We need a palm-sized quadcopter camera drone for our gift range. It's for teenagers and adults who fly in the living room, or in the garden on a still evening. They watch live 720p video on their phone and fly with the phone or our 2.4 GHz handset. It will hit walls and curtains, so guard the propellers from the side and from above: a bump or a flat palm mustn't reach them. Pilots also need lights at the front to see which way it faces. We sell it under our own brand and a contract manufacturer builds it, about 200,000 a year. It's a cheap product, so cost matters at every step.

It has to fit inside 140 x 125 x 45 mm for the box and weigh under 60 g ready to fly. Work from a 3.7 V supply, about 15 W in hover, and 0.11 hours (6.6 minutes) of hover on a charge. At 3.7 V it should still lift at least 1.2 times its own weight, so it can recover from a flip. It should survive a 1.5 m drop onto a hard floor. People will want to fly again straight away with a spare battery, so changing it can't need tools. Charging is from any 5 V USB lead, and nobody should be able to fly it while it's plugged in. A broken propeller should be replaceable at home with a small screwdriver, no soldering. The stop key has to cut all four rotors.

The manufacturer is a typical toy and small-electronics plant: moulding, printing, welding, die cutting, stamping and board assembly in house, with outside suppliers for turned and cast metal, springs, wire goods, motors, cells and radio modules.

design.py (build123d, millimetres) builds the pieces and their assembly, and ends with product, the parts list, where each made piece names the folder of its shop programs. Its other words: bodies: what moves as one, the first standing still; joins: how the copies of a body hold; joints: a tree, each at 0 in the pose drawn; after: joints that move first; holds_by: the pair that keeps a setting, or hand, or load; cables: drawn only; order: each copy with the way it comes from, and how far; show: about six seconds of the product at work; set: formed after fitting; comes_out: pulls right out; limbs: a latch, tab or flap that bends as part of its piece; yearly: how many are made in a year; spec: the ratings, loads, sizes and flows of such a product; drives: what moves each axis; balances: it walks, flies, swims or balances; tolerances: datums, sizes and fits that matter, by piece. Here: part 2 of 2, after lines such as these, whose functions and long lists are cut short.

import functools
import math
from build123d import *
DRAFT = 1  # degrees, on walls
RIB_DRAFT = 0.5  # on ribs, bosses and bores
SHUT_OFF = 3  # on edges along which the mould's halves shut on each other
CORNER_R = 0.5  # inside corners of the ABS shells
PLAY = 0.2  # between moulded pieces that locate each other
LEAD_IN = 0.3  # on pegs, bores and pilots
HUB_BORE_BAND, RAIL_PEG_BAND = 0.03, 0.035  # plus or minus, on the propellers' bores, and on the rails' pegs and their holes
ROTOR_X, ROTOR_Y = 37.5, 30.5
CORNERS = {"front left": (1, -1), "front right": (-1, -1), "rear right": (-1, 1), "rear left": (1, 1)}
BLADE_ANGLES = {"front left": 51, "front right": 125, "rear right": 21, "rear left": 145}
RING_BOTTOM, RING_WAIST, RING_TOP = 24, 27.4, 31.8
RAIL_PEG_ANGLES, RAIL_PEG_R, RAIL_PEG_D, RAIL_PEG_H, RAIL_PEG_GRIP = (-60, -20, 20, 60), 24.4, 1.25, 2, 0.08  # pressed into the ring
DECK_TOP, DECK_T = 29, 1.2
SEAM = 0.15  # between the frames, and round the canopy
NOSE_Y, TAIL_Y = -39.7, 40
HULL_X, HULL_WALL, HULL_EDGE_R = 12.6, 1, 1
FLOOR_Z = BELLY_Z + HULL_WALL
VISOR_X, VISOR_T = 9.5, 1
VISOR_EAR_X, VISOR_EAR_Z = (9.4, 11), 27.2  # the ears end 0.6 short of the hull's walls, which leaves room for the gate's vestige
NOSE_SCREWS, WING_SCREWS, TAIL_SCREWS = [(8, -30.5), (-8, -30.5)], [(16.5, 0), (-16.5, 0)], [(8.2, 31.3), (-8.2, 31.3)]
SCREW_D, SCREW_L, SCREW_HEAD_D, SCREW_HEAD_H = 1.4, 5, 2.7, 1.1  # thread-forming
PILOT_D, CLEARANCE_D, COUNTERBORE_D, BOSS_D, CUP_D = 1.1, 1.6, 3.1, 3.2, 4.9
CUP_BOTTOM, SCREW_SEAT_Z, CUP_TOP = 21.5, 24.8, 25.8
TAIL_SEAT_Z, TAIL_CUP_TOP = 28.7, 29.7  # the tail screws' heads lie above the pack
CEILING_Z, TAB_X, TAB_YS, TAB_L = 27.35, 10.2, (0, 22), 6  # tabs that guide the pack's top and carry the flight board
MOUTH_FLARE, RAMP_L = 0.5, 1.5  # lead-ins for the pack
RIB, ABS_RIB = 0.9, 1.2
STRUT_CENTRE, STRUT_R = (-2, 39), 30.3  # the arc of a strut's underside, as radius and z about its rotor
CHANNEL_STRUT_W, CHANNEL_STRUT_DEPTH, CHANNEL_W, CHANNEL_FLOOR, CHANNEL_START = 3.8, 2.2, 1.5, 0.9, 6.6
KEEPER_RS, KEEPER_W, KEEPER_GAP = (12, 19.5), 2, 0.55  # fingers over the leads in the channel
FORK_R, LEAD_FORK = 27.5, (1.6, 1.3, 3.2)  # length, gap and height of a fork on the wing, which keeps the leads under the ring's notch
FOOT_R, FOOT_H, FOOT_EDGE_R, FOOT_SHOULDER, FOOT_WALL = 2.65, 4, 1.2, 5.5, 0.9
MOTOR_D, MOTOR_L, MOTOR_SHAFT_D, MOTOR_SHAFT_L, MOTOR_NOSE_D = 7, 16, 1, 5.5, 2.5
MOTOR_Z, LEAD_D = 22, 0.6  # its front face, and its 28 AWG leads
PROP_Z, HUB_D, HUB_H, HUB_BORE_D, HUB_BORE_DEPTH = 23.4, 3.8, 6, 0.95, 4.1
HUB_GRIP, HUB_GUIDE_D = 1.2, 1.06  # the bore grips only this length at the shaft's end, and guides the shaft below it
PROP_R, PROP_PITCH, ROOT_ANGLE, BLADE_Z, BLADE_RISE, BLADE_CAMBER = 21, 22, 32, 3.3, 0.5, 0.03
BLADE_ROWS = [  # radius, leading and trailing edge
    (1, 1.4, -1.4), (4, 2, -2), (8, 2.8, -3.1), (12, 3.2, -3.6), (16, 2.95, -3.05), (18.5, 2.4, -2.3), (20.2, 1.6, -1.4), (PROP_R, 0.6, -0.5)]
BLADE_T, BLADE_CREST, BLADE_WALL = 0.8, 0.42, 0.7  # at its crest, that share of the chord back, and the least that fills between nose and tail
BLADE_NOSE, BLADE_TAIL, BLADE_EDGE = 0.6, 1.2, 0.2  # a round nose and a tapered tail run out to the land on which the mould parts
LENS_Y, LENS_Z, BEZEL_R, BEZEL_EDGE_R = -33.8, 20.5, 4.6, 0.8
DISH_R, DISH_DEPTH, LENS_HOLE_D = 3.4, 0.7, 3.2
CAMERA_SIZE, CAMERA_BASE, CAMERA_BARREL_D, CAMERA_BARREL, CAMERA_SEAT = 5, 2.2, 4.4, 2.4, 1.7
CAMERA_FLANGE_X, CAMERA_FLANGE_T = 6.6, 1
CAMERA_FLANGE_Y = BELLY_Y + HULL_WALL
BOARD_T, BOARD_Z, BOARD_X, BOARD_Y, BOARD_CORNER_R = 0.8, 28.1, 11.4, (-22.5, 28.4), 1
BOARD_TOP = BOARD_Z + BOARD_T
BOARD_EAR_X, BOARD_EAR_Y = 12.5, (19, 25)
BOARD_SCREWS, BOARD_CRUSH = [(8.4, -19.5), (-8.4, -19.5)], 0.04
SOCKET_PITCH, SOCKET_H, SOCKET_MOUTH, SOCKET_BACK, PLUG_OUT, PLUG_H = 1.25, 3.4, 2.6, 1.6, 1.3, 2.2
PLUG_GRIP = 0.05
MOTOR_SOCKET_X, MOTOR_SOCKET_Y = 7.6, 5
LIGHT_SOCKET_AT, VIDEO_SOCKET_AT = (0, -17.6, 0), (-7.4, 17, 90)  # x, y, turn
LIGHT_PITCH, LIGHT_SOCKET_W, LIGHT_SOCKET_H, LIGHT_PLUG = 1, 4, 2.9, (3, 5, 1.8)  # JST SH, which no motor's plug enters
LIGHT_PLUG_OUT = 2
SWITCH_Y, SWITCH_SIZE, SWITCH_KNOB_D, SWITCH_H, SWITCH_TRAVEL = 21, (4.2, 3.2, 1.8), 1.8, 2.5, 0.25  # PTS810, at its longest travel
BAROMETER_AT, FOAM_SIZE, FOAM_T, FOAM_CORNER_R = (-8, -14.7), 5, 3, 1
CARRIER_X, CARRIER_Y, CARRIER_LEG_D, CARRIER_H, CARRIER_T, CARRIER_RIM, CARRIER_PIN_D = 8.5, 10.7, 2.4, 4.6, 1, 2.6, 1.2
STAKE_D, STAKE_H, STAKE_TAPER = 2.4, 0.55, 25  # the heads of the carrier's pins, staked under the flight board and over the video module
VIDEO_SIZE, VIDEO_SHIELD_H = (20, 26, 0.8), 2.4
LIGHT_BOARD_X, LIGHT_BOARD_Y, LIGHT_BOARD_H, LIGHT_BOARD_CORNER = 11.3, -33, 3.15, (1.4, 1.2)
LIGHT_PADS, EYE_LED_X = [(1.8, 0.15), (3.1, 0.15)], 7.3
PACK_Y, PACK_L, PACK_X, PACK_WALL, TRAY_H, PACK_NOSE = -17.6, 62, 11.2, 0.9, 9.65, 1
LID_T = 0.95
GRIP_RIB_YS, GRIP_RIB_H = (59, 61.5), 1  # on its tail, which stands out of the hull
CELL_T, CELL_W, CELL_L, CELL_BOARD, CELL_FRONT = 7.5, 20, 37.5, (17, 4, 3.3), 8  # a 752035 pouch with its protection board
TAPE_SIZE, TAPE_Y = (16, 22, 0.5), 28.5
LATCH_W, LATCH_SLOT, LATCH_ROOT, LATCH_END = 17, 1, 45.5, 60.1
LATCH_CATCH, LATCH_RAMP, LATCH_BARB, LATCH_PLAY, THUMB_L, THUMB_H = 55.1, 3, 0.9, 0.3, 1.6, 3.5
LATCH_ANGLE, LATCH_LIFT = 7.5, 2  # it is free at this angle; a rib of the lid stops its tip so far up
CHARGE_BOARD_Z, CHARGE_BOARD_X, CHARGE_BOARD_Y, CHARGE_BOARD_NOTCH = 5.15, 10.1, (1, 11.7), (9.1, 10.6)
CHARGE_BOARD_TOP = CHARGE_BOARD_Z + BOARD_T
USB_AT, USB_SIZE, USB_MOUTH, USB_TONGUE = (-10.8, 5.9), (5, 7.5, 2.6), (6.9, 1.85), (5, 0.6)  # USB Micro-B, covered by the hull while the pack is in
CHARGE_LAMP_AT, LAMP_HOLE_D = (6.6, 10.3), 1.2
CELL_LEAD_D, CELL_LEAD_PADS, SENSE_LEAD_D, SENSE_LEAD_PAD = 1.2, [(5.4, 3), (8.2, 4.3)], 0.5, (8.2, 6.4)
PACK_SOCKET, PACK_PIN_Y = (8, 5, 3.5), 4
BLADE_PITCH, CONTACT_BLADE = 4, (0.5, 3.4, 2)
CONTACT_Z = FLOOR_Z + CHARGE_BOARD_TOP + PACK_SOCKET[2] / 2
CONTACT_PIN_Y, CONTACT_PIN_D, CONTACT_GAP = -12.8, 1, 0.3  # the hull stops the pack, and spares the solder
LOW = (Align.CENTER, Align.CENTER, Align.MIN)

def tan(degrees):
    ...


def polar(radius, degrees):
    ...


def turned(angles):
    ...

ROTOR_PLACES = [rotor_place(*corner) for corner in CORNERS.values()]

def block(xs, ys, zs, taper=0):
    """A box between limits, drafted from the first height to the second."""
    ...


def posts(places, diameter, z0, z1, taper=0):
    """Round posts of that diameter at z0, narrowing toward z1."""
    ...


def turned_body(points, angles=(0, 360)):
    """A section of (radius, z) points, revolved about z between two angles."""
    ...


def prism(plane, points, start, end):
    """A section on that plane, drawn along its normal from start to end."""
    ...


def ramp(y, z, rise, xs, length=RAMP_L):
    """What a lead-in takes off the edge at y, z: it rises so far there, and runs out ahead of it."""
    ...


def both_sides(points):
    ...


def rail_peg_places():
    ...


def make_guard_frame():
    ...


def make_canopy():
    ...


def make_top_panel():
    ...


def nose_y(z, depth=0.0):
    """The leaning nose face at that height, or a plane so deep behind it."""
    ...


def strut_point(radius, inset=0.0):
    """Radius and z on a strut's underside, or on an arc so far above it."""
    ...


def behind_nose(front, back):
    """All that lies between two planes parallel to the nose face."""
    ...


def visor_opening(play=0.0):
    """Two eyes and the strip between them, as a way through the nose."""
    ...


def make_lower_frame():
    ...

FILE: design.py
@functools.cache
def make_visor():
    """Two eyes and the strip between them; ears behind the nose wall stand against the light board."""
    behind, board = HULL_WALL + PLAY / 2, LIGHT_BOARD_Y - BOARD_T
    with BuildPart() as visor:
        add(behind_nose(0, behind + VISOR_T))
        add(visor_opening(PLAY / 2), mode=Mode.INTERSECT)
        add(block((-VISOR_EAR_X[1], VISOR_EAR_X[1]), (NOSE_Y, board), (VISOR_EAR_Z, DECK_TOP)) & behind_nose(behind, behind + VISOR_T))
        for side in (1, -1):
            with BuildSketch(Plane.XZ.offset(-nose_y(DECK_TOP, behind + VISOR_T) + 0.1)):
                with Locations((side * sum(VISOR_EAR_X) / 2, (VISOR_EAR_Z + DECK_TOP) / 2)):
                    Rectangle(VISOR_EAR_X[1] - VISOR_EAR_X[0], DECK_TOP - VISOR_EAR_Z)
            extrude(amount=nose_y(DECK_TOP, behind + VISOR_T) - 0.1 - board, taper=DRAFT)
    return visor.part


# ---------------------------------------------------------------- rotors

def blade_line(x, y):
    """Height of a blade's middle surface; the leading edge lies toward +y."""
    slope = min(PROP_PITCH / (2 * math.pi * max(x, 1)), tan(ROOT_ANGLE))
    return BLADE_Z + BLADE_RISE * x / PROP_R + slope * y - BLADE_CAMBER * y * y, math.hypot(1, slope)


def blade_face(x, leading, trailing, side):
    """Points across a blade's upper (1) or lower (-1) face, from the leading edge back. Nose and tail shorten in the tip."""
    chord = leading - trailing
    share = min(1, chord / (BLADE_ROWS[0][1] - BLADE_ROWS[0][2]))
    aerofoil = [(leading, BLADE_EDGE), (leading - share * BLADE_NOSE / 3, BLADE_EDGE + 0.6 * (BLADE_WALL - BLADE_EDGE)), (leading - share * BLADE_NOSE, BLADE_WALL),
                (leading - BLADE_CREST * chord, BLADE_WALL + share * (BLADE_T - BLADE_WALL)), (trailing + share * BLADE_TAIL, BLADE_WALL), (trailing, BLADE_EDGE)]
    points = []
    for y, thickness in aerofoil:
        z, stretch = blade_line(x, y)
        points.append((y, z + side * stretch * thickness / 2))
    return points


@functools.cache
def make_propeller_anticlockwise():
    with BuildPart() as blade:
        for row in BLADE_ROWS:
            with BuildSketch(Plane.YZ.offset(row[0])):
                with BuildLine():
                    top, bottom = blade_face(*row, 1), blade_face(*row, -1)
                    for face in (top, bottom):
                        Spline(*face[:3])
                        Spline(*face[2:5])
                    Polyline(*top[4:], *bottom[:3:-1])
                    Line(bottom[0], top[0])
                make_face()
        loft()
    with BuildPart() as propeller:
        with BuildSketch(Plane.XZ):
            with BuildLine():
                shoulder = (HUB_D / 2 - 0.03, HUB_H - HUB_D / 2 + 0.3)
                Polyline((0, HUB_H), (0, 0), (HUB_D / 2, 0), shoulder)
                TangentArc(shoulder, (0, HUB_H), tangent=(-0.1, 1))
            make_face()
        revolve(axis=Axis.Z)
        with Locations(*turned((0, 180))):
            add(blade.part)
        guide, grip = HUB_GUIDE_D / 2, HUB_BORE_DEPTH - HUB_GRIP
        add(turned_body([(0, 0), (guide + 0.3, 0), (guide + grip * tan(RIB_DRAFT), 0.3), (guide, grip - 0.1), (HUB_BORE_D / 2, grip),
                         (HUB_BORE_D / 2, HUB_BORE_DEPTH), (0, HUB_BORE_DEPTH)]), mode=Mode.SUBTRACT)
    return propeller.part


@functools.cache
def make_propeller_clockwise():
    with BuildPart() as propeller:
        add(make_propeller_anticlockwise())
        mirror(about=Plane.XZ, mode=Mode.REPLACE)
    return propeller.part


def make_motor_can():
    with BuildPart() as can:
        with Locations((0, 0, -MOTOR_L)):
            Cylinder(MOTOR_D / 2, MOTOR_L, align=LOW)
        fillet(can.edges().group_by(Axis.Z)[-1], 0.3)
        Cylinder(MOTOR_NOSE_D / 2, 0.5, align=LOW)  # front bush
        with Locations((0, 0, -MOTOR_L)):
            Cylinder(MOTOR_D / 2 - 0.5, 0.4, align=LOW, mode=Mode.SUBTRACT)  # the brush cap lies inside the rim
        with PolarLocations(MOTOR_D * 0.3, 3, 90):
            Hole(0.35, 0.6)
        with Locations((0, 0, 0.5)):
            Hole(MOTOR_SHAFT_D / 2 + 0.03, MOTOR_L - 1.5)
    return can.part


def make_motor_shaft():
    with BuildPart() as shaft:
        with Locations((0, 0, 3 - MOTOR_L)):
            Cylinder(MOTOR_SHAFT_D / 2, MOTOR_L - 3 + MOTOR_SHAFT_L, align=LOW)
        chamfer(shaft.edges().group_by(Axis.Z)[-1], 0.1)
    return shaft.part


# ---------------------------------------------------------------- camera

@functools.cache
def make_camera_housing():
    """Built along z from the bezel's face back, with y up."""
    length = CAMERA_FLANGE_Y - LENS_Y
    floor, ceiling = FLOOR_Z - LENS_Z, RING_WAIST - PLAY - LENS_Z
    with BuildPart() as housing:
        with BuildSketch(Plane.XY.offset(-length)):
            Circle(BEZEL_R)
        extrude(amount=length, taper=DRAFT)
        fillet(housing.faces().sort_by(Axis.Z)[-1].edges(), BEZEL_EDGE_R)
        with BuildSketch(Plane.XY.offset(-length)):  # its ears stand under the guard frame's front bar
            Polygon(*both_sides([(CAMERA_FLANGE_X, floor), (CAMERA_FLANGE_X, ceiling), (BEZEL_R, ceiling), (BEZEL_R, BEZEL_R + 0.2)]), align=None)
        extrude(amount=-CAMERA_FLANGE_T)
        seat, shoulder, bore = -CAMERA_SEAT, -CAMERA_SEAT - CAMERA_BARREL, (CAMERA_BARREL_D + PLAY) / 2
        add(turned_body([(0, 0), (DISH_R, 0), (DISH_R - 0.2, -0.25), (LENS_HOLE_D / 2, -DISH_DEPTH), (LENS_HOLE_D / 2, seat), (bore, seat), (bore, shoulder), (0, shoulder)]), mode=Mode.SUBTRACT)
        half = (CAMERA_SIZE + PLAY) / 2
        add(block((-half, half), (-half, half), (shoulder, -length - CAMERA_FLANGE_T), -RIB_DRAFT), mode=Mode.SUBTRACT)
    return housing.part


def make_camera():
    """Sensor block and lens barrel, from the barrel's front face back; the lens stands out of it."""
    with BuildPart() as camera:
        add(block((-CAMERA_SIZE / 2, CAMERA_SIZE / 2), (-CAMERA_SIZE / 2, CAMERA_SIZE / 2), (-CAMERA_BARREL - CAMERA_BASE, -CAMERA_BARREL)))
        add(posts([(0, 0)], CAMERA_BARREL_D, -CAMERA_BARREL, 0))
        with BuildSketch(Plane.XZ):
            with BuildLine():
                rim = LENS_HOLE_D / 2 - 0.1
                Polyline((0, 0.9), (0, 0), (rim, 0), (rim, 0.9), (rim - 0.3, 0.9), (0.8, 0.6))
                TangentArc((0, 0.9), (0.8, 0.6), tangent=(1, 0))
            make_face()
        revolve(axis=Axis.Z)
    return camera.part


# ---------------------------------------------------------------- boards and connectors

CARRIER_LEGS = [(side * CARRIER_X, end * CARRIER_Y) for side, end in CORNERS.values()]
CARRIER_PINS = CARRIER_LEGS[::2]
CONTACT_PINS = [(side * BLADE_PITCH / 2, CONTACT_PIN_Y) for side in (1, -1)]
MOTOR_SOCKETS_AT = [(side * MOTOR_SOCKET_X, end * MOTOR_SOCKET_Y, side * 90) for side, end in CORNERS.values()]
BOARD_OUTLINE = both_sides([(BOARD_X - BOARD_CORNER_R, BOARD_Y[0]), (BOARD_X, BOARD_Y[0] + BOARD_CORNER_R), (BOARD_X, BOARD_EAR_Y[0] - 0.5),
                            (BOARD_X + 0.5, BOARD_EAR_Y[0]), (BOARD_EAR_X, BOARD_EAR_Y[0]), (BOARD_EAR_X, BOARD_EAR_Y[1]), (BOARD_X + 0.5, BOARD_EAR_Y[1]),
                            (BOARD_X, BOARD_EAR_Y[1] + 0.5), (BOARD_X, BOARD_Y[1] - BOARD_CORNER_R), (BOARD_X - BOARD_CORNER_R, BOARD_Y[1])])
LIGHT_BOARD_OUTLINE = both_sides([(LIGHT_BOARD_X - LIGHT_BOARD_CORNER[0], -LIGHT_BOARD_H / 2), (LIGHT_BOARD_X, LIGHT_BOARD_CORNER[1] - LIGHT_BOARD_H / 2),
                                  (LIGHT_BOARD_X, LIGHT_BOARD_H / 2)])
CARRIER_HOLE_D, CONTACT_HOLE_D, LEAD_HOLE_D = CARRIER_PIN_D + PLAY, CONTACT_PIN_D + 0.2, 0.6


def make_flight_board():
    with BuildPart() as board:
        with BuildSketch():
            Polygon(*BOARD_OUTLINE, align=None)
            for places, diameter in ((BOARD_SCREWS, CLEARANCE_D), (CARRIER_PINS, CARRIER_HOLE_D), (CONTACT_PINS, CONTACT_HOLE_D)):
                with Locations(*places):
                    Circle(diameter / 2, mode=Mode.SUBTRACT)
        extrude(amount=BOARD_T)
    return board.part


def make_light_board():
    with BuildPart() as board:
        with BuildSketch():
            Polygon(*LIGHT_BOARD_OUTLINE, align=None)
            with Locations(*LIGHT_PADS):
                Circle(LEAD_HOLE_D / 2, mode=Mode.SUBTRACT)
        extrude(amount=BOARD_T)
    return board.part


def plug_half(poles):
    return (poles - 1) * SOCKET_PITCH / 2 + 1


def make_socket(poles):
    """Side-entry surface-mount header, 1.25 pitch, with its mouth toward -y."""
    half = plug_half(poles)
    with BuildPart() as socket:
        add(block((-half - 0.5, half + 0.5), (-SOCKET_MOUTH, SOCKET_BACK), (0, SOCKET_H)))
        add(block((-half - 2.2, half + 2.2), (-1.6, 0.6), (0, 0.3)))  # solder tabs
        for k in range(poles):
            x = (k - (poles - 1) / 2) * SOCKET_PITCH
            add(block((x - 0.16, x + 0.16), (SOCKET_BACK, SOCKET_BACK + 1.2), (0, 0.25)))
        add(make_plug(poles, cavity=True), mode=Mode.SUBTRACT)
    return socket.part


def make_plug(poles, cavity=False):
    """The plug, or its cavity in the socket, which grips it by the sides."""
    half, low = plug_half(poles) - cavity * PLUG_GRIP / 2, (SOCKET_H - PLUG_H) / 2
    with BuildPart() as plug:
        add(block((-half, half), (-SOCKET_MOUTH - PLUG_OUT, SOCKET_BACK - 1), (low, low + PLUG_H)))
        add(block((-0.4, 0.4), (-SOCKET_MOUTH - PLUG_OUT, SOCKET_BACK - 2), (low + PLUG_H, low + PLUG_H + 0.3)))  # key
        if not cavity:
            with BuildSketch(Plane.XZ.offset(SOCKET_MOUTH + PLUG_OUT)):
                with Locations((0, SOCKET_H / 2)):
                    with GridLocations(SOCKET_PITCH, 1, poles, 1):
                        Circle(0.4)
            extrude(amount=-0.3, mode=Mode.SUBTRACT)
    return plug.part


def make_light_socket():
    """JST SM02B-SRSS-TB, with its mouth toward -y."""
    half = LIGHT_SOCKET_W / 2
    with BuildPart() as socket:
        add(block((-half, half), (-SOCKET_MOUTH, SOCKET_BACK), (0, LIGHT_SOCKET_H)))
        add(block((-half - 0.2, half + 0.2), (-SOCKET_MOUTH, -1.2), (0, 0.3)))  # solder tabs
        for x in (LIGHT_PITCH / 2, -LIGHT_PITCH / 2):
            add(block((x - 0.1, x + 0.1), (SOCKET_BACK, SOCKET_BACK + 0.7), (0, 0.25)))
        add(make_light_plug(cavity=True), mode=Mode.SUBTRACT)
    return socket.part


def make_light_plug(cavity=False):
    """JST SHR-02V-S, or its cavity in the socket, which grips it by the sides."""
    width, length, height = LIGHT_PLUG
    half, low, back = (width - cavity * PLUG_GRIP) / 2, (LIGHT_SOCKET_H - height) / 2, -SOCKET_MOUTH - LIGHT_PLUG_OUT
    with BuildPart() as plug:
        add(block((-half, half), (back, back + length), (low, low + height)))
        add(block((-0.4, 0.4), (back, back + length - 1), (low + height, low + height + 0.25)))  # key
        if not cavity:
            with BuildSketch(Plane.XZ.offset(-back)):
                with Locations((0, LIGHT_SOCKET_H / 2)):
                    with GridLocations(LIGHT_PITCH, 1, 2, 1):
                        Circle(0.35)
            extrude(amount=-0.3, mode=Mode.SUBTRACT)
    return plug.part


def make_switch_body():
    with BuildPart() as switch:
        Box(*SWITCH_SIZE, align=LOW)
        add(posts([(0, 0)], SWITCH_KNOB_D + 0.1, SWITCH_H - 1.5 - SWITCH_TRAVEL, SWITCH_H), mode=Mode.SUBTRACT)
    return switch.part


def make_switch_knob():
    return posts([(0, 0)], SWITCH_KNOB_D, SWITCH_H - 1.5, SWITCH_H)


def make_foam_pad():
    """Open-cell. Its glued face hangs under the carrier's tab; the bare face lies on the barometer's vent and keeps draughts off it."""
    with BuildPart() as pad:
        with BuildSketch():
            RectangleRounded(FOAM_SIZE, FOAM_SIZE, FOAM_CORNER_R)
        extrude(amount=FOAM_T)
    return pad.part


def carrier_pins():
    """Places, root and neck's end of the pins through the flight board and of those through the video module."""
    return [(CARRIER_PINS, 0, -BOARD_T), (CARRIER_LEGS, CARRIER_H, CARRIER_H + VIDEO_SIZE[2])]


@functools.cache
def carrier_frame():
    with BuildPart() as frame:
        with BuildSketch(Plane.XY.offset(CARRIER_H - CARRIER_T)):
            RectangleRounded(2 * CARRIER_X + CARRIER_RIM, 2 * CARRIER_Y + CARRIER_RIM, CARRIER_RIM / 2)
            with Locations((BAROMETER_AT[0] + 0.5, BAROMETER_AT[1] + 1)):  # the tab over the barometer
                RectangleRounded(FOAM_SIZE - 0.4, FOAM_SIZE + 1.4, FOAM_CORNER_R)
            RectangleRounded(2 * CARRIER_X - CARRIER_RIM, 2 * CARRIER_Y - CARRIER_RIM, 1, mode=Mode.SUBTRACT)
        extrude(amount=CARRIER_T)
        add(posts(CARRIER_LEGS, CARRIER_LEG_D, CARRIER_H - CARRIER_T, 0, DRAFT))
    return frame.part


@functools.cache
def make_video_carrier():
    with BuildPart() as carrier:
        add(carrier_frame())
        for places, root, neck in carrier_pins():
            add(posts(places, CARRIER_PIN_D, root, neck))
            add(posts(places, STAKE_D, neck, neck + math.copysign(STAKE_H, neck), STAKE_TAPER))
    return carrier.part


def make_video_module():
    """Board with its shielded processor, radio chip, chip aerial and the camera's flat-cable socket."""
    thickness = VIDEO_SIZE[2]
    with BuildPart() as module:
        Box(*VIDEO_SIZE, align=LOW)
        add(block((-6, 6), (-7, 3), (thickness, thickness + VIDEO_SHIELD_H)))
        add(block((-6, -2), (5, 9), (thickness, thickness + 0.9)))
        add(block((7.2, 8.8), (-7, -2), (thickness, thickness + 1)))
        add(block((-6, 2), (-12.5, -9.5), (thickness, thickness + 1)))
        add(posts(CARRIER_LEGS, CARRIER_HOLE_D, 0, thickness), mode=Mode.SUBTRACT)
    return module.part


def contact_blades(z):
    width, length, height = CONTACT_BLADE
    with BuildPart() as blades:
        for x, _ in CONTACT_PINS:
            add(block((x - width / 2, x + width / 2), (-CONTACT_GAP, length), (z - height / 2, z + height / 2)))
    return blades.part


def make_battery_contacts():
    """Two blades in a block that hangs under the flight board; its hood holds the pack's nose down."""
    z, pin_y = CONTACT_Z - BOARD_Z, CONTACT_PIN_Y - PACK_Y
    with BuildPart() as contacts:
        add(block((-4.5, 4.5), (-3.2, -CONTACT_GAP), (z - 2, 0)))
        add(block((-4.5, 4.5), (-CONTACT_GAP, pin_y + 1.5), (CEILING_Z - BOARD_Z, 0)))
        add(ramp(pin_y + 1.5, CEILING_Z - BOARD_Z, MOUTH_FLARE, (-4.5, 4.5)), mode=Mode.SUBTRACT)
        add(contact_blades(z))
        add(posts([(x, pin_y) for x, _ in CONTACT_PINS], CONTACT_PIN_D, 0, BOARD_T + 0.8))
    return contacts.part


def make_screw():
    with BuildPart() as screw:
        add(turned_body([(0, -SCREW_L), (0.15, -SCREW_L), (SCREW_D / 2, 1.1 - SCREW_L), (SCREW_D / 2, 0), (SCREW_HEAD_D / 2, 0), (SCREW_HEAD_D / 2, SCREW_HEAD_H), (0, SCREW_HEAD_H)]))
        fillet(screw.edges().group_by(Axis.Z)[-1], 0.4)
        with BuildSketch(Plane.XY.offset(SCREW_HEAD_H)):
            Rectangle(1.5, 0.35)
            Rectangle(0.35, 1.5)
        extrude(amount=-0.6, mode=Mode.SUBTRACT)
    return screw.part


# ---------------------------------------------------------------- battery pack

PACK_PINS = [(x, PACK_PIN_Y) for x, _ in CONTACT_PINS]
CHARGE_BOARD_OUTLINE = both_sides([(CHARGE_BOARD_X - 0.7, CHARGE_BOARD_Y[0]), (CHARGE_BOARD_X, CHARGE_BOARD_Y[0] + 0.7), (CHARGE_BOARD_X, CHARGE_BOARD_NOTCH[1]),
                                   (CHARGE_BOARD_NOTCH[0] + 0.3, CHARGE_BOARD_NOTCH[1]), (CHARGE_BOARD_NOTCH[0], CHARGE_BOARD_NOTCH[1] + 0.3),
                                   (CHARGE_BOARD_NOTCH[0], CHARGE_BOARD_Y[1])])


def pack_body(inset, z0, z1, taper=0):
    """The pack's plan with its chamfered nose, so far inside its skin."""
    x, nose = PACK_X - inset, PACK_NOSE - inset * (2 - math.sqrt(2))
    with BuildPart() as body:
        with BuildSketch(Plane.XY.offset(z0)):
            Polygon(*both_sides([(x - nose, inset), (x, inset + nose), (x, PACK_L - inset)]), align=None)
        extrude(amount=z1 - z0, taper=taper)
    return body.part


def tray_room(wall=PACK_WALL):
    with BuildPart() as room:
        add(pack_body(wall, TRAY_H, wall, RIB_DRAFT))
        fillet(room.edges() - room.faces().sort_by(Axis.Z)[-1].edges(), CORNER_R)
    return room.part


def socket_notches():
    """For the blade socket in the front wall, and the charge socket in the side wall."""
    sill, half, usb_half = CHARGE_BOARD_TOP - PLAY / 2, (PACK_SOCKET[0] + PLAY) / 2, (USB_SIZE[1] + PLAY) / 2
    with BuildPart() as notches:
        add(block((-half, half), (-1, PACK_WALL + 0.5), (sill, TRAY_H), -SHUT_OFF))
        add(block((-PACK_X - 1, PACK_WALL - PACK_X + 0.5), (USB_AT[1] - usb_half, USB_AT[1] + usb_half), (sill, TRAY_H), -SHUT_OFF))
    return notches.part


@functools.cache
def make_battery_tray():
    (notch_x, notch_y), inside, floor = CHARGE_BOARD_NOTCH, PACK_X - PACK_WALL / 2, PACK_WALL - 0.2
    with BuildPart() as tray:
        add(pack_body(0, TRAY_H, 0, RIB_DRAFT))
        chamfer(tray.faces().sort_by(Axis.Z)[0].edges(), MOUTH_FLARE)
        add(tray_room(), mode=Mode.SUBTRACT)
        add(socket_notches(), mode=Mode.SUBTRACT)
        for side in (1, -1):  # seats and stops for the charge board, and ribs for the fingers
            stop = block((side * (notch_x + 0.2), side * inside), (notch_y + 0.05, CHARGE_BOARD_Y[1]), (floor, CHARGE_BOARD_TOP + 1), RIB_DRAFT)
            add(stop - ramp(notch_y + 0.05, CHARGE_BOARD_TOP + 1, -2 * LEAD_IN, (-PACK_X, PACK_X), -LEAD_IN))
            add(block((side * (notch_x + 0.1), side * inside), (notch_y - 1.2, notch_y + 0.5), (floor, CHARGE_BOARD_Z), RIB_DRAFT))
            add(block((side * 7.2, side * (7.2 + ABS_RIB)), (PACK_WALL / 2, CHARGE_BOARD_Y[0] + 0.8), (floor, CHARGE_BOARD_Z), RIB_DRAFT))
            for y in GRIP_RIB_YS:
                add(block((side * inside, side * (PACK_X + GRIP_RIB_H)), (y - ABS_RIB + 0.1, y + 0.1), (TRAY_H, PACK_WALL), RIB_DRAFT))
        with BuildSketch():  # frees the latch tongue; the slot ends round, against cracks at the root
            start = LATCH_ROOT + LATCH_SLOT / 2 - 0.05
            with Locations((0, start)):
                Rectangle(LATCH_W + 2 * LATCH_SLOT, LATCH_END + LATCH_SLOT - 0.1 - start, align=(Align.CENTER, Align.MIN))
                Rectangle(LATCH_W, LATCH_END - start, align=(Align.CENTER, Align.MIN), mode=Mode.SUBTRACT)
                with GridLocations(LATCH_W + LATCH_SLOT, 1, 2, 1):
                    Circle(LATCH_SLOT / 2)
        extrude(amount=PACK_WALL + CORNER_R, mode=Mode.SUBTRACT)
        barb = [(LATCH_CATCH - LATCH_RAMP, 0), (LATCH_CATCH - 0.5, -LATCH_BARB), (LATCH_CATCH, -LATCH_BARB), (LATCH_CATCH, 0)]
        add(prism(Plane.YZ, barb, -LATCH_W / 2, LATCH_W / 2))
        add(block((-LATCH_W / 2, LATCH_W / 2), (LATCH_END - THUMB_L, LATCH_END), (0, -THUMB_H), 3))
    return tray.part


@functools.cache
def make_battery_lid():
    """Welded ultrasonically to the tray's rim, and drawn as welded, without its energy director."""
    top, inside, usb_half = TRAY_H + LID_T, PACK_X - PACK_WALL - 0.1, USB_SIZE[1] / 2
    with BuildPart() as lid:
        add(pack_body(0, TRAY_H, top))
        chamfer(lid.faces().sort_by(Axis.Z)[-1].edges(), LEAD_IN)
        add(ramp(0, top, -MOUTH_FLARE, (-PACK_X, PACK_X), -RAMP_L / 2), mode=Mode.SUBTRACT)
        add(block((-LATCH_W / 2, LATCH_W / 2), (GRIP_RIB_YS[1] - ABS_RIB, GRIP_RIB_YS[1]), (top, top + GRIP_RIB_H), 5))
        back = PACK_L - PACK_WALL - SEAM  # this rib stops the latch
        add(block((-ABS_RIB / 2, ABS_RIB / 2), (LATCH_END - THUMB_L, back), (TRAY_H, PACK_WALL + LATCH_LIFT), RIB_DRAFT))
        for side in (1, -1):  # these locate it
            add(block((side * (inside - 1), side * inside), (LATCH_ROOT + 5, LATCH_CATCH), (TRAY_H, TRAY_H - 1.2), 3))
        # and these keep the charge board down, one by its socket and one by its edge
        add(block((-PACK_X + 0.1, -inside + 0.5), (USB_AT[1] - usb_half, USB_AT[1] + usb_half), (TRAY_H, CHARGE_BOARD_TOP + USB_SIZE[2] + 0.05), DRAFT))
        add(block((inside - 1.1, inside), (CHARGE_BOARD_NOTCH[1] - 2.4, CHARGE_BOARD_NOTCH[1] - 0.4), (TRAY_H, CHARGE_BOARD_TOP + 0.05), DRAFT))
        add(posts([CHARGE_LAMP_AT], LAMP_HOLE_D, TRAY_H, top), mode=Mode.SUBTRACT)
    return lid.part


def make_charge_board():
    with BuildPart() as board:
        with BuildSketch():
            Polygon(*CHARGE_BOARD_OUTLINE, align=None)
            for places, diameter in ((PACK_PINS + CELL_LEAD_PADS, CONTACT_HOLE_D), ([SENSE_LEAD_PAD], LEAD_HOLE_D)):
                with Locations(*places):
                    Circle(diameter / 2, mode=Mode.SUBTRACT)
        extrude(amount=BOARD_T)
    return board.part


def make_charge_socket():
    """USB Micro-B receptacle, with its mouth at the origin and toward -x."""
    (length, width, height), (mouth_w, mouth_h), (tongue_w, tongue_t) = USB_SIZE, USB_MOUTH, USB_TONGUE
    with BuildPart() as socket:
        add(block((0, length), (-width / 2, width / 2), (0, height)))
        with BuildSketch(Plane.YZ):
            with Locations((0, height / 2)):
                mouth = Rectangle(mouth_w, mouth_h)
            chamfer(mouth.vertices().group_by(Axis.Y)[0], 0.75)
        extrude(amount=3.5, mode=Mode.SUBTRACT)
        tongue_top = (height + mouth_h) / 2 - 0.3
        add(block((0.8, length), (-tongue_w / 2, tongue_w / 2), (tongue_top - tongue_t, tongue_top)))
    return socket.part


def make_pack_socket():
    width, length, height = PACK_SOCKET
    with BuildPart() as socket:
        add(block((-width / 2, width / 2), (0.1, length), (-height / 2, height / 2)))
        add(posts(PACK_PINS, CONTACT_PIN_D, -height / 2, -height / 2 - BOARD_T - 0.5))
        add(contact_blades(0), mode=Mode.SUBTRACT)
    return socket.part


def make_cell():
    """Pouch, with its protection board folded onto the seal at the front and taped."""
    width, length, height = CELL_BOARD
    with BuildPart() as cell:
        add(block((-CELL_W / 2, CELL_W / 2), (length, CELL_L), (0, CELL_T)))
        fillet(cell.edges().filter_by(Axis.Y), 2)
        fillet(cell.faces().sort_by(Axis.Y)[-1].edges(), 0.8)
        add(block((-width / 2, width / 2), (0, length), (0, height)))
    return cell.part


def make_cell_tape():
    with BuildPart() as tape:
        with BuildSketch():
            RectangleRounded(*TAPE_SIZE[:2], FOAM_CORNER_R)
        extrude(amount=TAPE_SIZE[2])
    return tape.part


# ---------------------------------------------------------------- places

def on_board(x, y, turn=0):
    return Location((x, y, BOARD_TOP), (0, 0, turn))


def up(z):
    return Location((0, 0, z))


ROTOR = dict(zip(CORNERS, ROTOR_PLACES))
SPUN = {name: Location((side * ROTOR_X, end * ROTOR_Y, PROP_Z), (0, 0, BLADE_ANGLES[name])) for name, (side, end) in CORNERS.items()}
CLOCKWISE, ANTICLOCKWISE = ("front left", "rear right"), ("front right", "rear left")
PACK = Location((0, PACK_Y, FLOOR_Z))
FACING_FORWARD = (90, 0, 0)
LIGHT_BOARD_PLACE = Location((0, LIGHT_BOARD_Y, DECK_TOP - 0.05 - LIGHT_BOARD_H / 2), FACING_FORWARD)

if __name__ == "__main__":
    can, shaft, screw = make_motor_can(), make_motor_shaft(), make_screw()
    socket, plug = make_socket(2), make_plug(2)
    assembly = Compound(children=[
        Location() * make_lower_frame(),  # Lower frame-1
        Location() * make_guard_frame(),  # Guard frame-1
        Location() * make_canopy(),  # Canopy-1
        Location() * make_top_panel(),  # Top panel-1
        Location() * make_visor(),  # Visor-1
        *[ROTOR[name] * up(MOTOR_Z) * can for name in CLOCKWISE],  # Motor CW
        *[ROTOR[name] * up(MOTOR_Z) * shaft for name in CLOCKWISE],  # Motor shaft CW
        *[SPUN[name] * make_propeller_clockwise() for name in CLOCKWISE],  # Propeller CW
        *[ROTOR[name] * up(MOTOR_Z) * can for name in ANTICLOCKWISE],  # Motor CCW
        *[ROTOR[name] * up(MOTOR_Z) * shaft for name in ANTICLOCKWISE],  # Motor shaft CCW
        *[SPUN[name] * make_propeller_anticlockwise() for name in ANTICLOCKWISE],  # Propeller CCW
        Location((0, LENS_Y, LENS_Z), FACING_FORWARD) * make_camera_housing(),  # Camera housing-1
        Location((0, LENS_Y + CAMERA_SEAT, LENS_Z), FACING_FORWARD) * make_camera(),  # Camera-1
        LIGHT_BOARD_PLACE * make_light_board(),  # Light board-1
        up(BOARD_Z) * make_flight_board(),  # Flight board-1
        *[on_board(*at) * socket for at in MOTOR_SOCKETS_AT],  # Socket
        *[on_board(*at) * plug for at in MOTOR_SOCKETS_AT],  # Plug
        on_board(*LIGHT_SOCKET_AT) * make_light_socket(),  # Light socket-1
        on_board(*LIGHT_SOCKET_AT) * make_light_plug(),  # Light plug-1
        on_board(*VIDEO_SOCKET_AT) * make_socket(3),  # Video socket-1
        on_board(*VIDEO_SOCKET_AT) * make_plug(3),  # Video plug-1
        on_board(0, SWITCH_Y) * make_switch_body(),  # Power switch-1
        on_board(0, SWITCH_Y) * make_switch_knob(),  # Power switch knob-1
        on_board(*BAROMETER_AT) * up(CARRIER_H - CARRIER_T - FOAM_T) * make_foam_pad(),  # Foam pad-1
        Location((0, PACK_Y, BOARD_Z)) * make_battery_contacts(),  # Battery contacts-1
        on_board(0, 0) * make_video_carrier(),  # Video carrier-1
        up(BOARD_TOP + CARRIER_H) * make_video_module(),  # Video module-1
        *[on_board(x, y) * screw for x, y in BOARD_SCREWS],  # Screw
        *[Location((x, y, SCREW_SEAT_Z), (180, 0, 0)) * screw for x, y in NOSE_SCREWS + WING_SCREWS],  # Screw
        *[Location((x, y, TAIL_SEAT_Z), (180, 0, 0)) * screw for x, y in TAIL_SCREWS],  # Screw
        PACK * make_battery_tray(),  # Battery tray-1
        PACK * make_battery_lid(),  # Battery lid-1
        PACK * Location((0, TAPE_Y, PACK_WALL)) * make_cell_tape(),  # Cell tape-1
        PACK * Location((0, CELL_FRONT, PACK_WALL + TAPE_SIZE[2])) * make_cell(),  # Cell-1
        PACK * up(CHARGE_BOARD_Z) * make_charge_board(),  # Charge board-1
        PACK * Location((*USB_AT, CHARGE_BOARD_TOP)) * make_charge_socket(),  # Charge socket-1
        Location((0, PACK_Y, CONTACT_Z)) * make_pack_socket(),  # Pack socket-1
    ])

# ---------------------------------------------------------------- wiring


def waypoint(place, point, heading, body="frame"):
    """A cable's point and heading, given in the coordinates of a place."""
    at = (place * Location(point)).position
    way = (place * Location(Vector(point) + Vector(heading).normalized())).position - at
    return [body, [round(v, 2) for v in at], [round(v, 3) for v in way]]


def into_plug(at, pole, poles=2):
    return waypoint(on_board(*at), ((pole - (poles + 1) / 2) * SOCKET_PITCH, -SOCKET_MOUTH - PLUG_OUT + 0.2, SOCKET_H / 2), (0, 1, 0))


def motor_lead(name, socket_at, pole, colour):
    """Out of the can, round the foot's duct, up the strut's channel, under the ring and into its plug."""
    (side, end), place, aside = CORNERS[name], ROTOR[name], (1.5 - pole) * (LEAD_D + 0.05)
    through = [waypoint(place, (0, aside, MOTOR_Z - MOTOR_L + 0.4), (0, 0, -1)), waypoint(place, (-2.1, aside, FOOT_H + 0.35), (-1, 0, 0)),
               waypoint(place, (-4.15, aside, 6.5), (0, 0, 1)), waypoint(place, (-4.2, aside, 8.6), (0, 0, 1))]
    for radius in (7, 9.5, KEEPER_RS[0], 16, KEEPER_RS[1], 21.7):
        z = strut_point(radius, CHANNEL_FLOOR + LEAD_D / 2 + 0.02)[1]
        through.append(waypoint(place, (-radius, aside, z), (z - STRUT_CENTRE[1], 0, radius - STRUT_CENTRE[0])))
    through += [waypoint(place, (-25, aside, 25.7), (-1, 0, 0.3)), waypoint(place, (-FORK_R, aside, 26.1), (-1, 0, 0.15))]
    through.append(waypoint(Location((side * 16.2, end * 8.3, DECK_TOP - 1.3)), (0, -side * aside * 1.3, 0), (-side * 0.5, -end * 0.7, 0.8)))
    return {"d": LEAD_D, "finish": f"{colour} plastic", "through": [*through, into_plug(socket_at, pole)]}


def light_lead(pole, colour):
    """From the light board, over the camera and under the front bar."""
    here = Location()
    return {"d": 0.5, "finish": f"{colour} plastic", "through": [
        waypoint(LIGHT_BOARD_PLACE, (*LIGHT_PADS[pole - 1], 0), (0, 0, -1)), waypoint(here, (1.4 + pole, -27, 26.4), (0, 1, 0)),
        waypoint(here, (1.2 * pole - 0.9, -24.2, 28.5), (-0.5, 0, 1)),
        waypoint(on_board(*LIGHT_SOCKET_AT), ((pole - 1.5) * LIGHT_PITCH, 0.2 - SOCKET_MOUTH - LIGHT_PLUG_OUT, LIGHT_SOCKET_H / 2), (0, 1, 0))]}


def video_lead(pole, colour):
    """From the video module's rear edge, round to its plug."""
    x, here = pole * SOCKET_PITCH - 1, Location()
    return {"d": 0.5, "finish": f"{colour} plastic", "through": [
        waypoint(here, (x, VIDEO_SIZE[1] / 2, BOARD_TOP + CARRIER_H + 0.4), (0, 1, 0)),
        waypoint(here, (x - 1, 14.2 + pole * 1.1, 32.2), (-0.7, 0.5, -0.7)), into_plug(VIDEO_SOCKET_AT, pole, 3)]}


def cell_lead(x, pad, diameter, colour):
    """From the protection board, in a loop across the tray under the charge board, and up into its hole."""
    z, turn, rise = PACK_WALL + TAPE_SIZE[2] + CELL_LEAD_D / 2, CELL_FRONT - pad[1], 3 * CELL_LEAD_D
    return {"d": diameter, "finish": f"{colour} plastic", "through": [waypoint(PACK, *step, "battery") for step in (
        ((x, CELL_FRONT, z), (0, -1, 0)), ((x + turn, pad[1], z), (1, 0, 0)), ((pad[0] - rise, pad[1], z), (1, 0, 0)), ((*pad, z + rise), (0, 0, 1)))]}


camera_ribbon = {"d": 0.2, "finish": "amber plastic", "through": [waypoint(Location(), *step) for step in (
    ((0, LENS_Y + CAMERA_SEAT + CAMERA_BARREL + CAMERA_BASE, LENS_Z), (0, 1, 0)), ((-1, -25, LENS_Z + 0.3), (-0.3, 1, 0.3)),
    ((-3.4, -23.3, 25), (0, 0, 1)), ((-3.4, -23.3, 30.5), (0, 0, 1)), ((-2.5, -19, 33.8), (0, 1, 0.3)),
    ((-2, -12.5, BOARD_TOP + CARRIER_H + VIDEO_SIZE[2] + 0.5), (0, 1, 0)))]}

# ---------------------------------------------------------------- product

MOTOR = "coreless motor 7 x 16, shaft 1, 3.7 V 1.9 A, 17000 rpm a volt, 0.5 ohm, {}, two leads 28 AWG"
MOTOR_CW, MOTOR_CCW = MOTOR.format("clockwise"), MOTOR.format("anticlockwise")
SWITCH = "tactile switch 4.2 x 3.2 x 2.5, surface mount, 1.6 N, travel 0.15, at most 0.25"
DRIVEN = {name: (hand, k + 1) for hand, names in (("CW", CLOCKWISE), ("CCW", ANTICLOCKWISE)) for k, name in enumerate(names)}
LEAD_COLOURS = {"CW": ("red", "blue"), "CCW": ("white", "black")}
FROM_ABOVE, FROM_BELOW = {"from": [0, 0, 1], "travel": 30}, {"from": [0, 0, -1], "travel": 30}


def made(folder, material, finish):
    return {"folder": folder, "material": material, "finish": finish}


def bought(name, material, finish, grams):
    return {"bought": name, "material": material, "finish": finish, "grams": grams}


def spin(turns):
    return {f"{name} rotor": 360 * turns * (-1 if hand == "CW" else 1) for name, (hand, _) in DRIVEN.items()}


def plug_step(copy, at):
    return {"put": [copy], "path": [[*(round(v, 2) for v in polar(3.6, at[2] - 90)), 0], [0, 0, 20]]}


def press_fits(diameter, band, axes, z, places=(Location(),)):
    """Upright bores or pegs that are held within the band, each named by a point on its skin."""
    points = [(place * Location((x + diameter / 2, y, z))).position for place in places for x, y in axes]
    return {"features": [{"at": [round(v, 2) for v in point], "size": [-band, band]} for point in points]}


product = {
    "name": "Caged mini camera quadcopter",
    "yearly": 200000,
    "pieces": {
        "Lower frame": made("lower_frame", "PP", "#1e1e20 plastic"),
        "Guard frame": made("guard_frame", "PP", "#1e1e20 plastic"),
        "Canopy": made("canopy", "ABS", "#28282a plastic"),
        "Top panel": made("top_panel", "ABS", "#2196f8 plastic"),
        "Visor": made("visor", "PC", "#e2f4ff plastic"),
        "Propeller CW": made("propeller_cw", "PP", "#1484ec plastic"),
        "Propeller CCW": made("propeller_ccw", "PP", "#1484ec plastic"),
        "Camera housing": made("camera_housing", "ABS", "#1e1e20 plastic"),
        "Video carrier": {**made("video_carrier", "ABS", "#1e1e20 plastic"), "set": True},
        "Battery tray": made("battery_tray", "ABS", "#28282a plastic"),
        "Battery lid": made("battery_lid", "ABS", "#28282a plastic"),
        "Flight board": made("flight_board", "FR4", "green"),
        "Light board": made("light_board", "FR4", "green"),
        "Charge board": made("charge_board", "FR4", "green"),
        "Foam pad": made("foam_pad", "foam", "black foam"),
        "Cell tape": made("cell_tape", "foam", "white foam"),
        "Motor CW": bought(MOTOR_CW, "steel, nickel plated", "nickel", 2.5),
        "Motor shaft CW": bought(MOTOR_CW, "stainless steel", "steel", 0.15),
        "Motor CCW": bought(MOTOR_CCW, "steel, nickel plated", "nickel", 2.5),
        "Motor shaft CCW": bought(MOTOR_CCW, "stainless steel", "steel", 0.15),
        "Camera": bought("camera module 720p, 5 x 5, with lens and flat cable", "plastic and glass", "#101018 plastic", 0.25),
        "Video module": bought("Wi-Fi 720p video module 20 x 26, 3.7 V 0.25 A, three leads", "FR4", "#1c3f8f plastic", 1.8),
        "Socket": bought("wire-to-board socket, 1.25 pitch, 2 poles, side entry, surface mount, 2 A with 28 AWG on two poles", "PA6", "#eee8d5 plastic", 0.06),
        "Plug": bought("keyed crimp plug, 1.25 pitch, 2 poles, 2 A with 28 AWG on two poles", "PA6", "white plastic", 0.04),
        "Light socket": bought("wire-to-board socket JST SH SM02B-SRSS-TB, 1.0 pitch, 2 poles, side entry, surface mount, 1 A", "PA6", "#eee8d5 plastic", 0.05),
        "Light plug": bought("keyed crimp plug JST SH SHR-02V-S, 1.0 pitch, 2 poles, 1 A", "PA6", "white plastic", 0.03),
        "Video socket": bought("wire-to-board socket, 1.25 pitch, 3 poles, side entry, surface mount, 1 A", "PA6", "#eee8d5 plastic", 0.08),
        "Video plug": bought("keyed crimp plug, 1.25 pitch, 3 poles, 1 A", "PA6", "white plastic", 0.05),
        "Power switch": bought(SWITCH, "PA6", "steel", 0.05),
        "Power switch knob": bought(SWITCH, "PA6", "black plastic", 0.01),
        "Battery contacts": bought("battery blade connector, 2 poles, 4 pitch, right angle, 10 A", "PA6 and plated brass", "black plastic", 0.35),
        "Pack socket": bought("battery blade socket, 2 poles, 4 pitch, right angle, 10 A", "PA6 and plated bronze", "black plastic", 0.3),
        "Charge socket": bought("USB Micro-B receptacle, surface mount, 5 V 1.8 A", "stainless steel", "steel", 0.2),
        "Cell": bought("lithium polymer pouch cell 752035, 3.7 V, 450 mAh, 25 C, with protection board and 10k thermistor, three leads", "foil pouch, lithium polymer", "silver foil", 9.5),
        "Screw": {"bought": f"TAPPING {SCREW_D}x{SCREW_L}", "finish": "blackened steel"},
    },
    "bodies": {
        "frame": ["Lower frame-1"],
        **{f"{name} propeller": [f"Motor shaft {hand}-{k}", f"Propeller {hand}-{k}"] for name, (hand, k) in DRIVEN.items()},
        "battery": ["Battery tray-1", "Battery lid-1", "Cell tape-1", "Cell-1", "Charge board-1", "Charge socket-1", "Pack socket-1"],
        "switch knob": ["Power switch knob-1"],
    },
    "joins": [
        *[[f"Motor {hand}-{k}", "Lower frame-1", join] for hand, k in DRIVEN.values() for join in ("press", "snap")],
        *[[f"Propeller {hand}-{k}", f"Motor shaft {hand}-{k}", "press"] for hand, k in DRIVEN.values()],
        ["Guard frame-1", "Lower frame-1", "press"], ["Top panel-1", "Canopy-1", "snap"],
        ["Camera-1", "Camera housing-1", "glue"],
        *[[f"Socket-{n}", "Flight board-1", "solder"] for n in range(1, 5)],
        *[[f"Plug-{n}", f"Socket-{n}", "press"] for n in range(1, 5)],
        ["Light socket-1", "Flight board-1", "solder"], ["Light plug-1", "Light socket-1", "press"],
        ["Video socket-1", "Flight board-1", "solder"], ["Video plug-1", "Video socket-1", "press"],
        ["Power switch-1", "Flight board-1", "solder"], ["Battery contacts-1", "Flight board-1", "solder"],
        ["Foam pad-1", "Video carrier-1", "glue"], ["Video carrier-1", "Flight board-1", "stake"], ["Video carrier-1", "Video module-1", "stake"],
        ["Pack socket-1", "Charge board-1", "solder"], ["Charge socket-1", "Charge board-1", "solder"],
        ["Cell tape-1", "Battery tray-1", "glue"], ["Cell-1", "Cell tape-1", "glue"], ["Battery lid-1", "Battery tray-1", "weld"],
    ],
    "tolerances": {
        **{f"Propeller {hand}": press_fits(HUB_BORE_D, HUB_BORE_BAND, [(0, 0)], HUB_BORE_DEPTH - HUB_GRIP / 2) for hand in ("CW", "CCW")},
        "Lower frame": press_fits(RAIL_PEG_D, RAIL_PEG_BAND, rail_peg_places(), RING_WAIST + LEAD_IN, ROTOR_PLACES),
        "Guard frame": press_fits(RAIL_PEG_D - RAIL_PEG_GRIP, RAIL_PEG_BAND, rail_peg_places(), RING_WAIST + LEAD_IN, ROTOR_PLACES),
    },
    "joints": [
        *[{"name": f"{name} rotor", "type": "hinge", "on": "frame", "moves": f"{name} propeller", "at": [side * ROTOR_X, end * ROTOR_Y, MOTOR_Z], "axis": [0, 0, 1]}
          for name, (side, end) in CORNERS.items()],
        {"name": "battery", "type": "slide", "on": "frame", "moves": "battery", "at": [0, PACK_Y, CONTACT_Z], "axis": [0, 1, 0], "range": [0, PACK_L + 2],
         "comes_out": True, "after": {"latch": LATCH_ANGLE}, "holds_by": ["Battery tray-1", "Lower frame-1"]},
        {"name": "switch", "type": "slide", "on": "frame", "moves": "switch knob", "at": [0, SWITCH_Y, BOARD_TOP], "axis": [0, 0, -1], "range": [0, SWITCH_TRAVEL]},
    ],
    "limbs": [
        {"name": "latch", "of": "Battery tray-1", "at": [0, PACK_Y + LATCH_ROOT, FLOOR_Z + PACK_WALL / 2], "axis": [1, 0, 0], "range": [0, LATCH_ANGLE],
         "box": [[-(LATCH_W + LATCH_SLOT) / 2, LATCH_ROOT, -THUMB_H - 0.5], [(LATCH_W + LATCH_SLOT) / 2, LATCH_END + LATCH_SLOT / 2, PACK_WALL + 0.3]]},
    ],
    # Caged, a rotor lifts its 13.6 g at 32,000 rpm with 0.66 mN m, 1.3 A and 2.6 V. The controller gives it 3.3 V at most: 20.5 g at 39,000 rpm with 1.0 mN m and 1.9 A.
    # With 0.06 ohm in the pack and 0.06 in each motor's leads and transistor, that holds down to half charge (3.85 V); at 3.7 V it lifts 19.5 g.
    "drives": [{"joint": f"{name} rotor", "by": [f"Motor {hand}-{k}", f"Motor shaft {hand}-{k}"], "rated": 0.0007, "peak": 0.001, "speed": 39000 * 6, "brake": False}
               for name, (hand, k) in DRIVEN.items()],
    "balances": True,
    # VBAT: the cell, 3.7 V, 11 A at most, 7.9 A at full throttle and 4.1 A in hover, by its two leads, the charge board, the pack socket and the blades J1.
    # Charging: 5 V by a USB Micro-B lead into the pack's own socket; its charger gives 0.45 A up to 4.2 V, and reads the cell's thermistor by the third lead.
    # Motors: 1.9 A each from VBAT, switched low by Q1 to Q4 (5 A) with diodes D1 to D4, by two leads to the plugs in J2 to J5.
    # Stall: R13 to R17 bring each motor's back voltage to the controller, which ramps the motors up and drops all four within 0.2 s if one has none.
    # VSW: VBAT behind the latch Q5, which the power switch SW1 sets and the controller holds, 0.4 A.
    # Video module: 0.25 A from VSW, and the phone's commands to the controller's receive pin, by three leads to J7; the camera hangs on its flat cable.
    # Lights: 25 mA from VSW, switched by Q7, by two leads to J6, a smaller series than the motors' sockets, so that the leads can't be swapped.
    # +3V0: regulator U5 from VSW, 50 mA, for controller U1, radio U2, inertial sensor U3 and barometer U4, all on the flight board.
    # Stop: the handset's stop key or the power switch makes the controller drop Q1 to Q4, whose gates are pulled down.
    "cables": [
        *[motor_lead(name, at, pole, LEAD_COLOURS[DRIVEN[name][0]][pole - 1]) for name, at in zip(CORNERS, MOTOR_SOCKETS_AT) for pole in (1, 2)],
        light_lead(1, "red"), light_lead(2, "black"),
        video_lead(1, "red"), video_lead(2, "black"), video_lead(3, "yellow"),
        cell_lead(-7.4, CELL_LEAD_PADS[0], CELL_LEAD_D, "red"), cell_lead(-6, CELL_LEAD_PADS[1], CELL_LEAD_D, "black"),
        cell_lead(-3, SENSE_LEAD_PAD, SENSE_LEAD_D, "white"), camera_ribbon,
    ],
    "order": [
        {"put": ["Lower frame-1"]},
        *[{"put": [f"Motor {hand}-{k}", f"Motor shaft {hand}-{k}"], **FROM_ABOVE} for hand, k in DRIVEN.values()],
        {"group": "camera", "steps": [{"put": ["Camera housing-1"]}, {"put": ["Camera-1"], "from": [0, 1, 0], "travel": 12}]},
        {"put": ["@camera"], **FROM_ABOVE},
        {"put": ["Visor-1"], **FROM_ABOVE},
        {"put": ["Light board-1"], **FROM_ABOVE},
        {"group": "flight board", "steps": [
            {"put": ["Flight board-1"]},
            {"put": [*(f"Socket-{n}" for n in range(1, 5)), "Light socket-1", "Video socket-1"], **FROM_ABOVE},
            {"put": ["Power switch-1", "Power switch knob-1"], **FROM_ABOVE},
            {"put": ["Battery contacts-1"], **FROM_BELOW},
            {"group": "carrier", "steps": [{"put": ["Video carrier-1"]}, {"put": ["Foam pad-1"], **FROM_BELOW}]},
            {"put": ["@carrier"], **FROM_ABOVE},
            {"put": ["Video module-1"], **FROM_ABOVE}]},
        {"put": ["@flight board"], **FROM_ABOVE},
        {"put": ["Screw-1", "Screw-2"], **FROM_ABOVE},
        *[plug_step(f"Plug-{n}", at) for n, at in enumerate(MOTOR_SOCKETS_AT, 1)],
        plug_step("Light plug-1", LIGHT_SOCKET_AT),
        plug_step("Video plug-1", VIDEO_SOCKET_AT),
        {"put": [f"Propeller {hand}-{k}" for hand, k in DRIVEN.values()], **FROM_ABOVE},
        {"put": ["Guard frame-1"], **FROM_ABOVE},
        {"group": "canopy", "steps": [{"put": ["Canopy-1"]}, {"put": ["Top panel-1"], **FROM_ABOVE}]},
        {"put": ["@canopy"], **FROM_ABOVE},
        {"put": [f"Screw-{n}" for n in range(3, 9)], **FROM_BELOW},
        {"group": "battery", "steps": [
            {"put": ["Battery tray-1"]}, {"put": ["Cell tape-1"], **FROM_ABOVE}, {"put": ["Cell-1"], **FROM_ABOVE},
            {"group": "charger", "steps": [{"put": ["Charge board-1"]}, {"put": ["Pack socket-1", "Charge socket-1"], **FROM_ABOVE}]},
            {"put": ["@charger"], **FROM_ABOVE}, {"put": ["Battery lid-1"], **FROM_ABOVE}]},
        {"put": ["@battery"], "from": [0, 1, 0], "travel": PACK_L + 6},
    ],
    "show": [
        {"move": {"switch": SWITCH_TRAVEL}, "seconds": 0.2},
        {"move": {"switch": 0}, "light": True, "seconds": 0.4},
        {"move": spin(2), "seconds": 1.5},
        {"move": spin(14), "seconds": 4, "steady": True},
    ],
    "spec": {"size": [127, 113, 40], "grams": 50, "volts": 3.7, "watts": 15, "run_hours": 0.11},
}
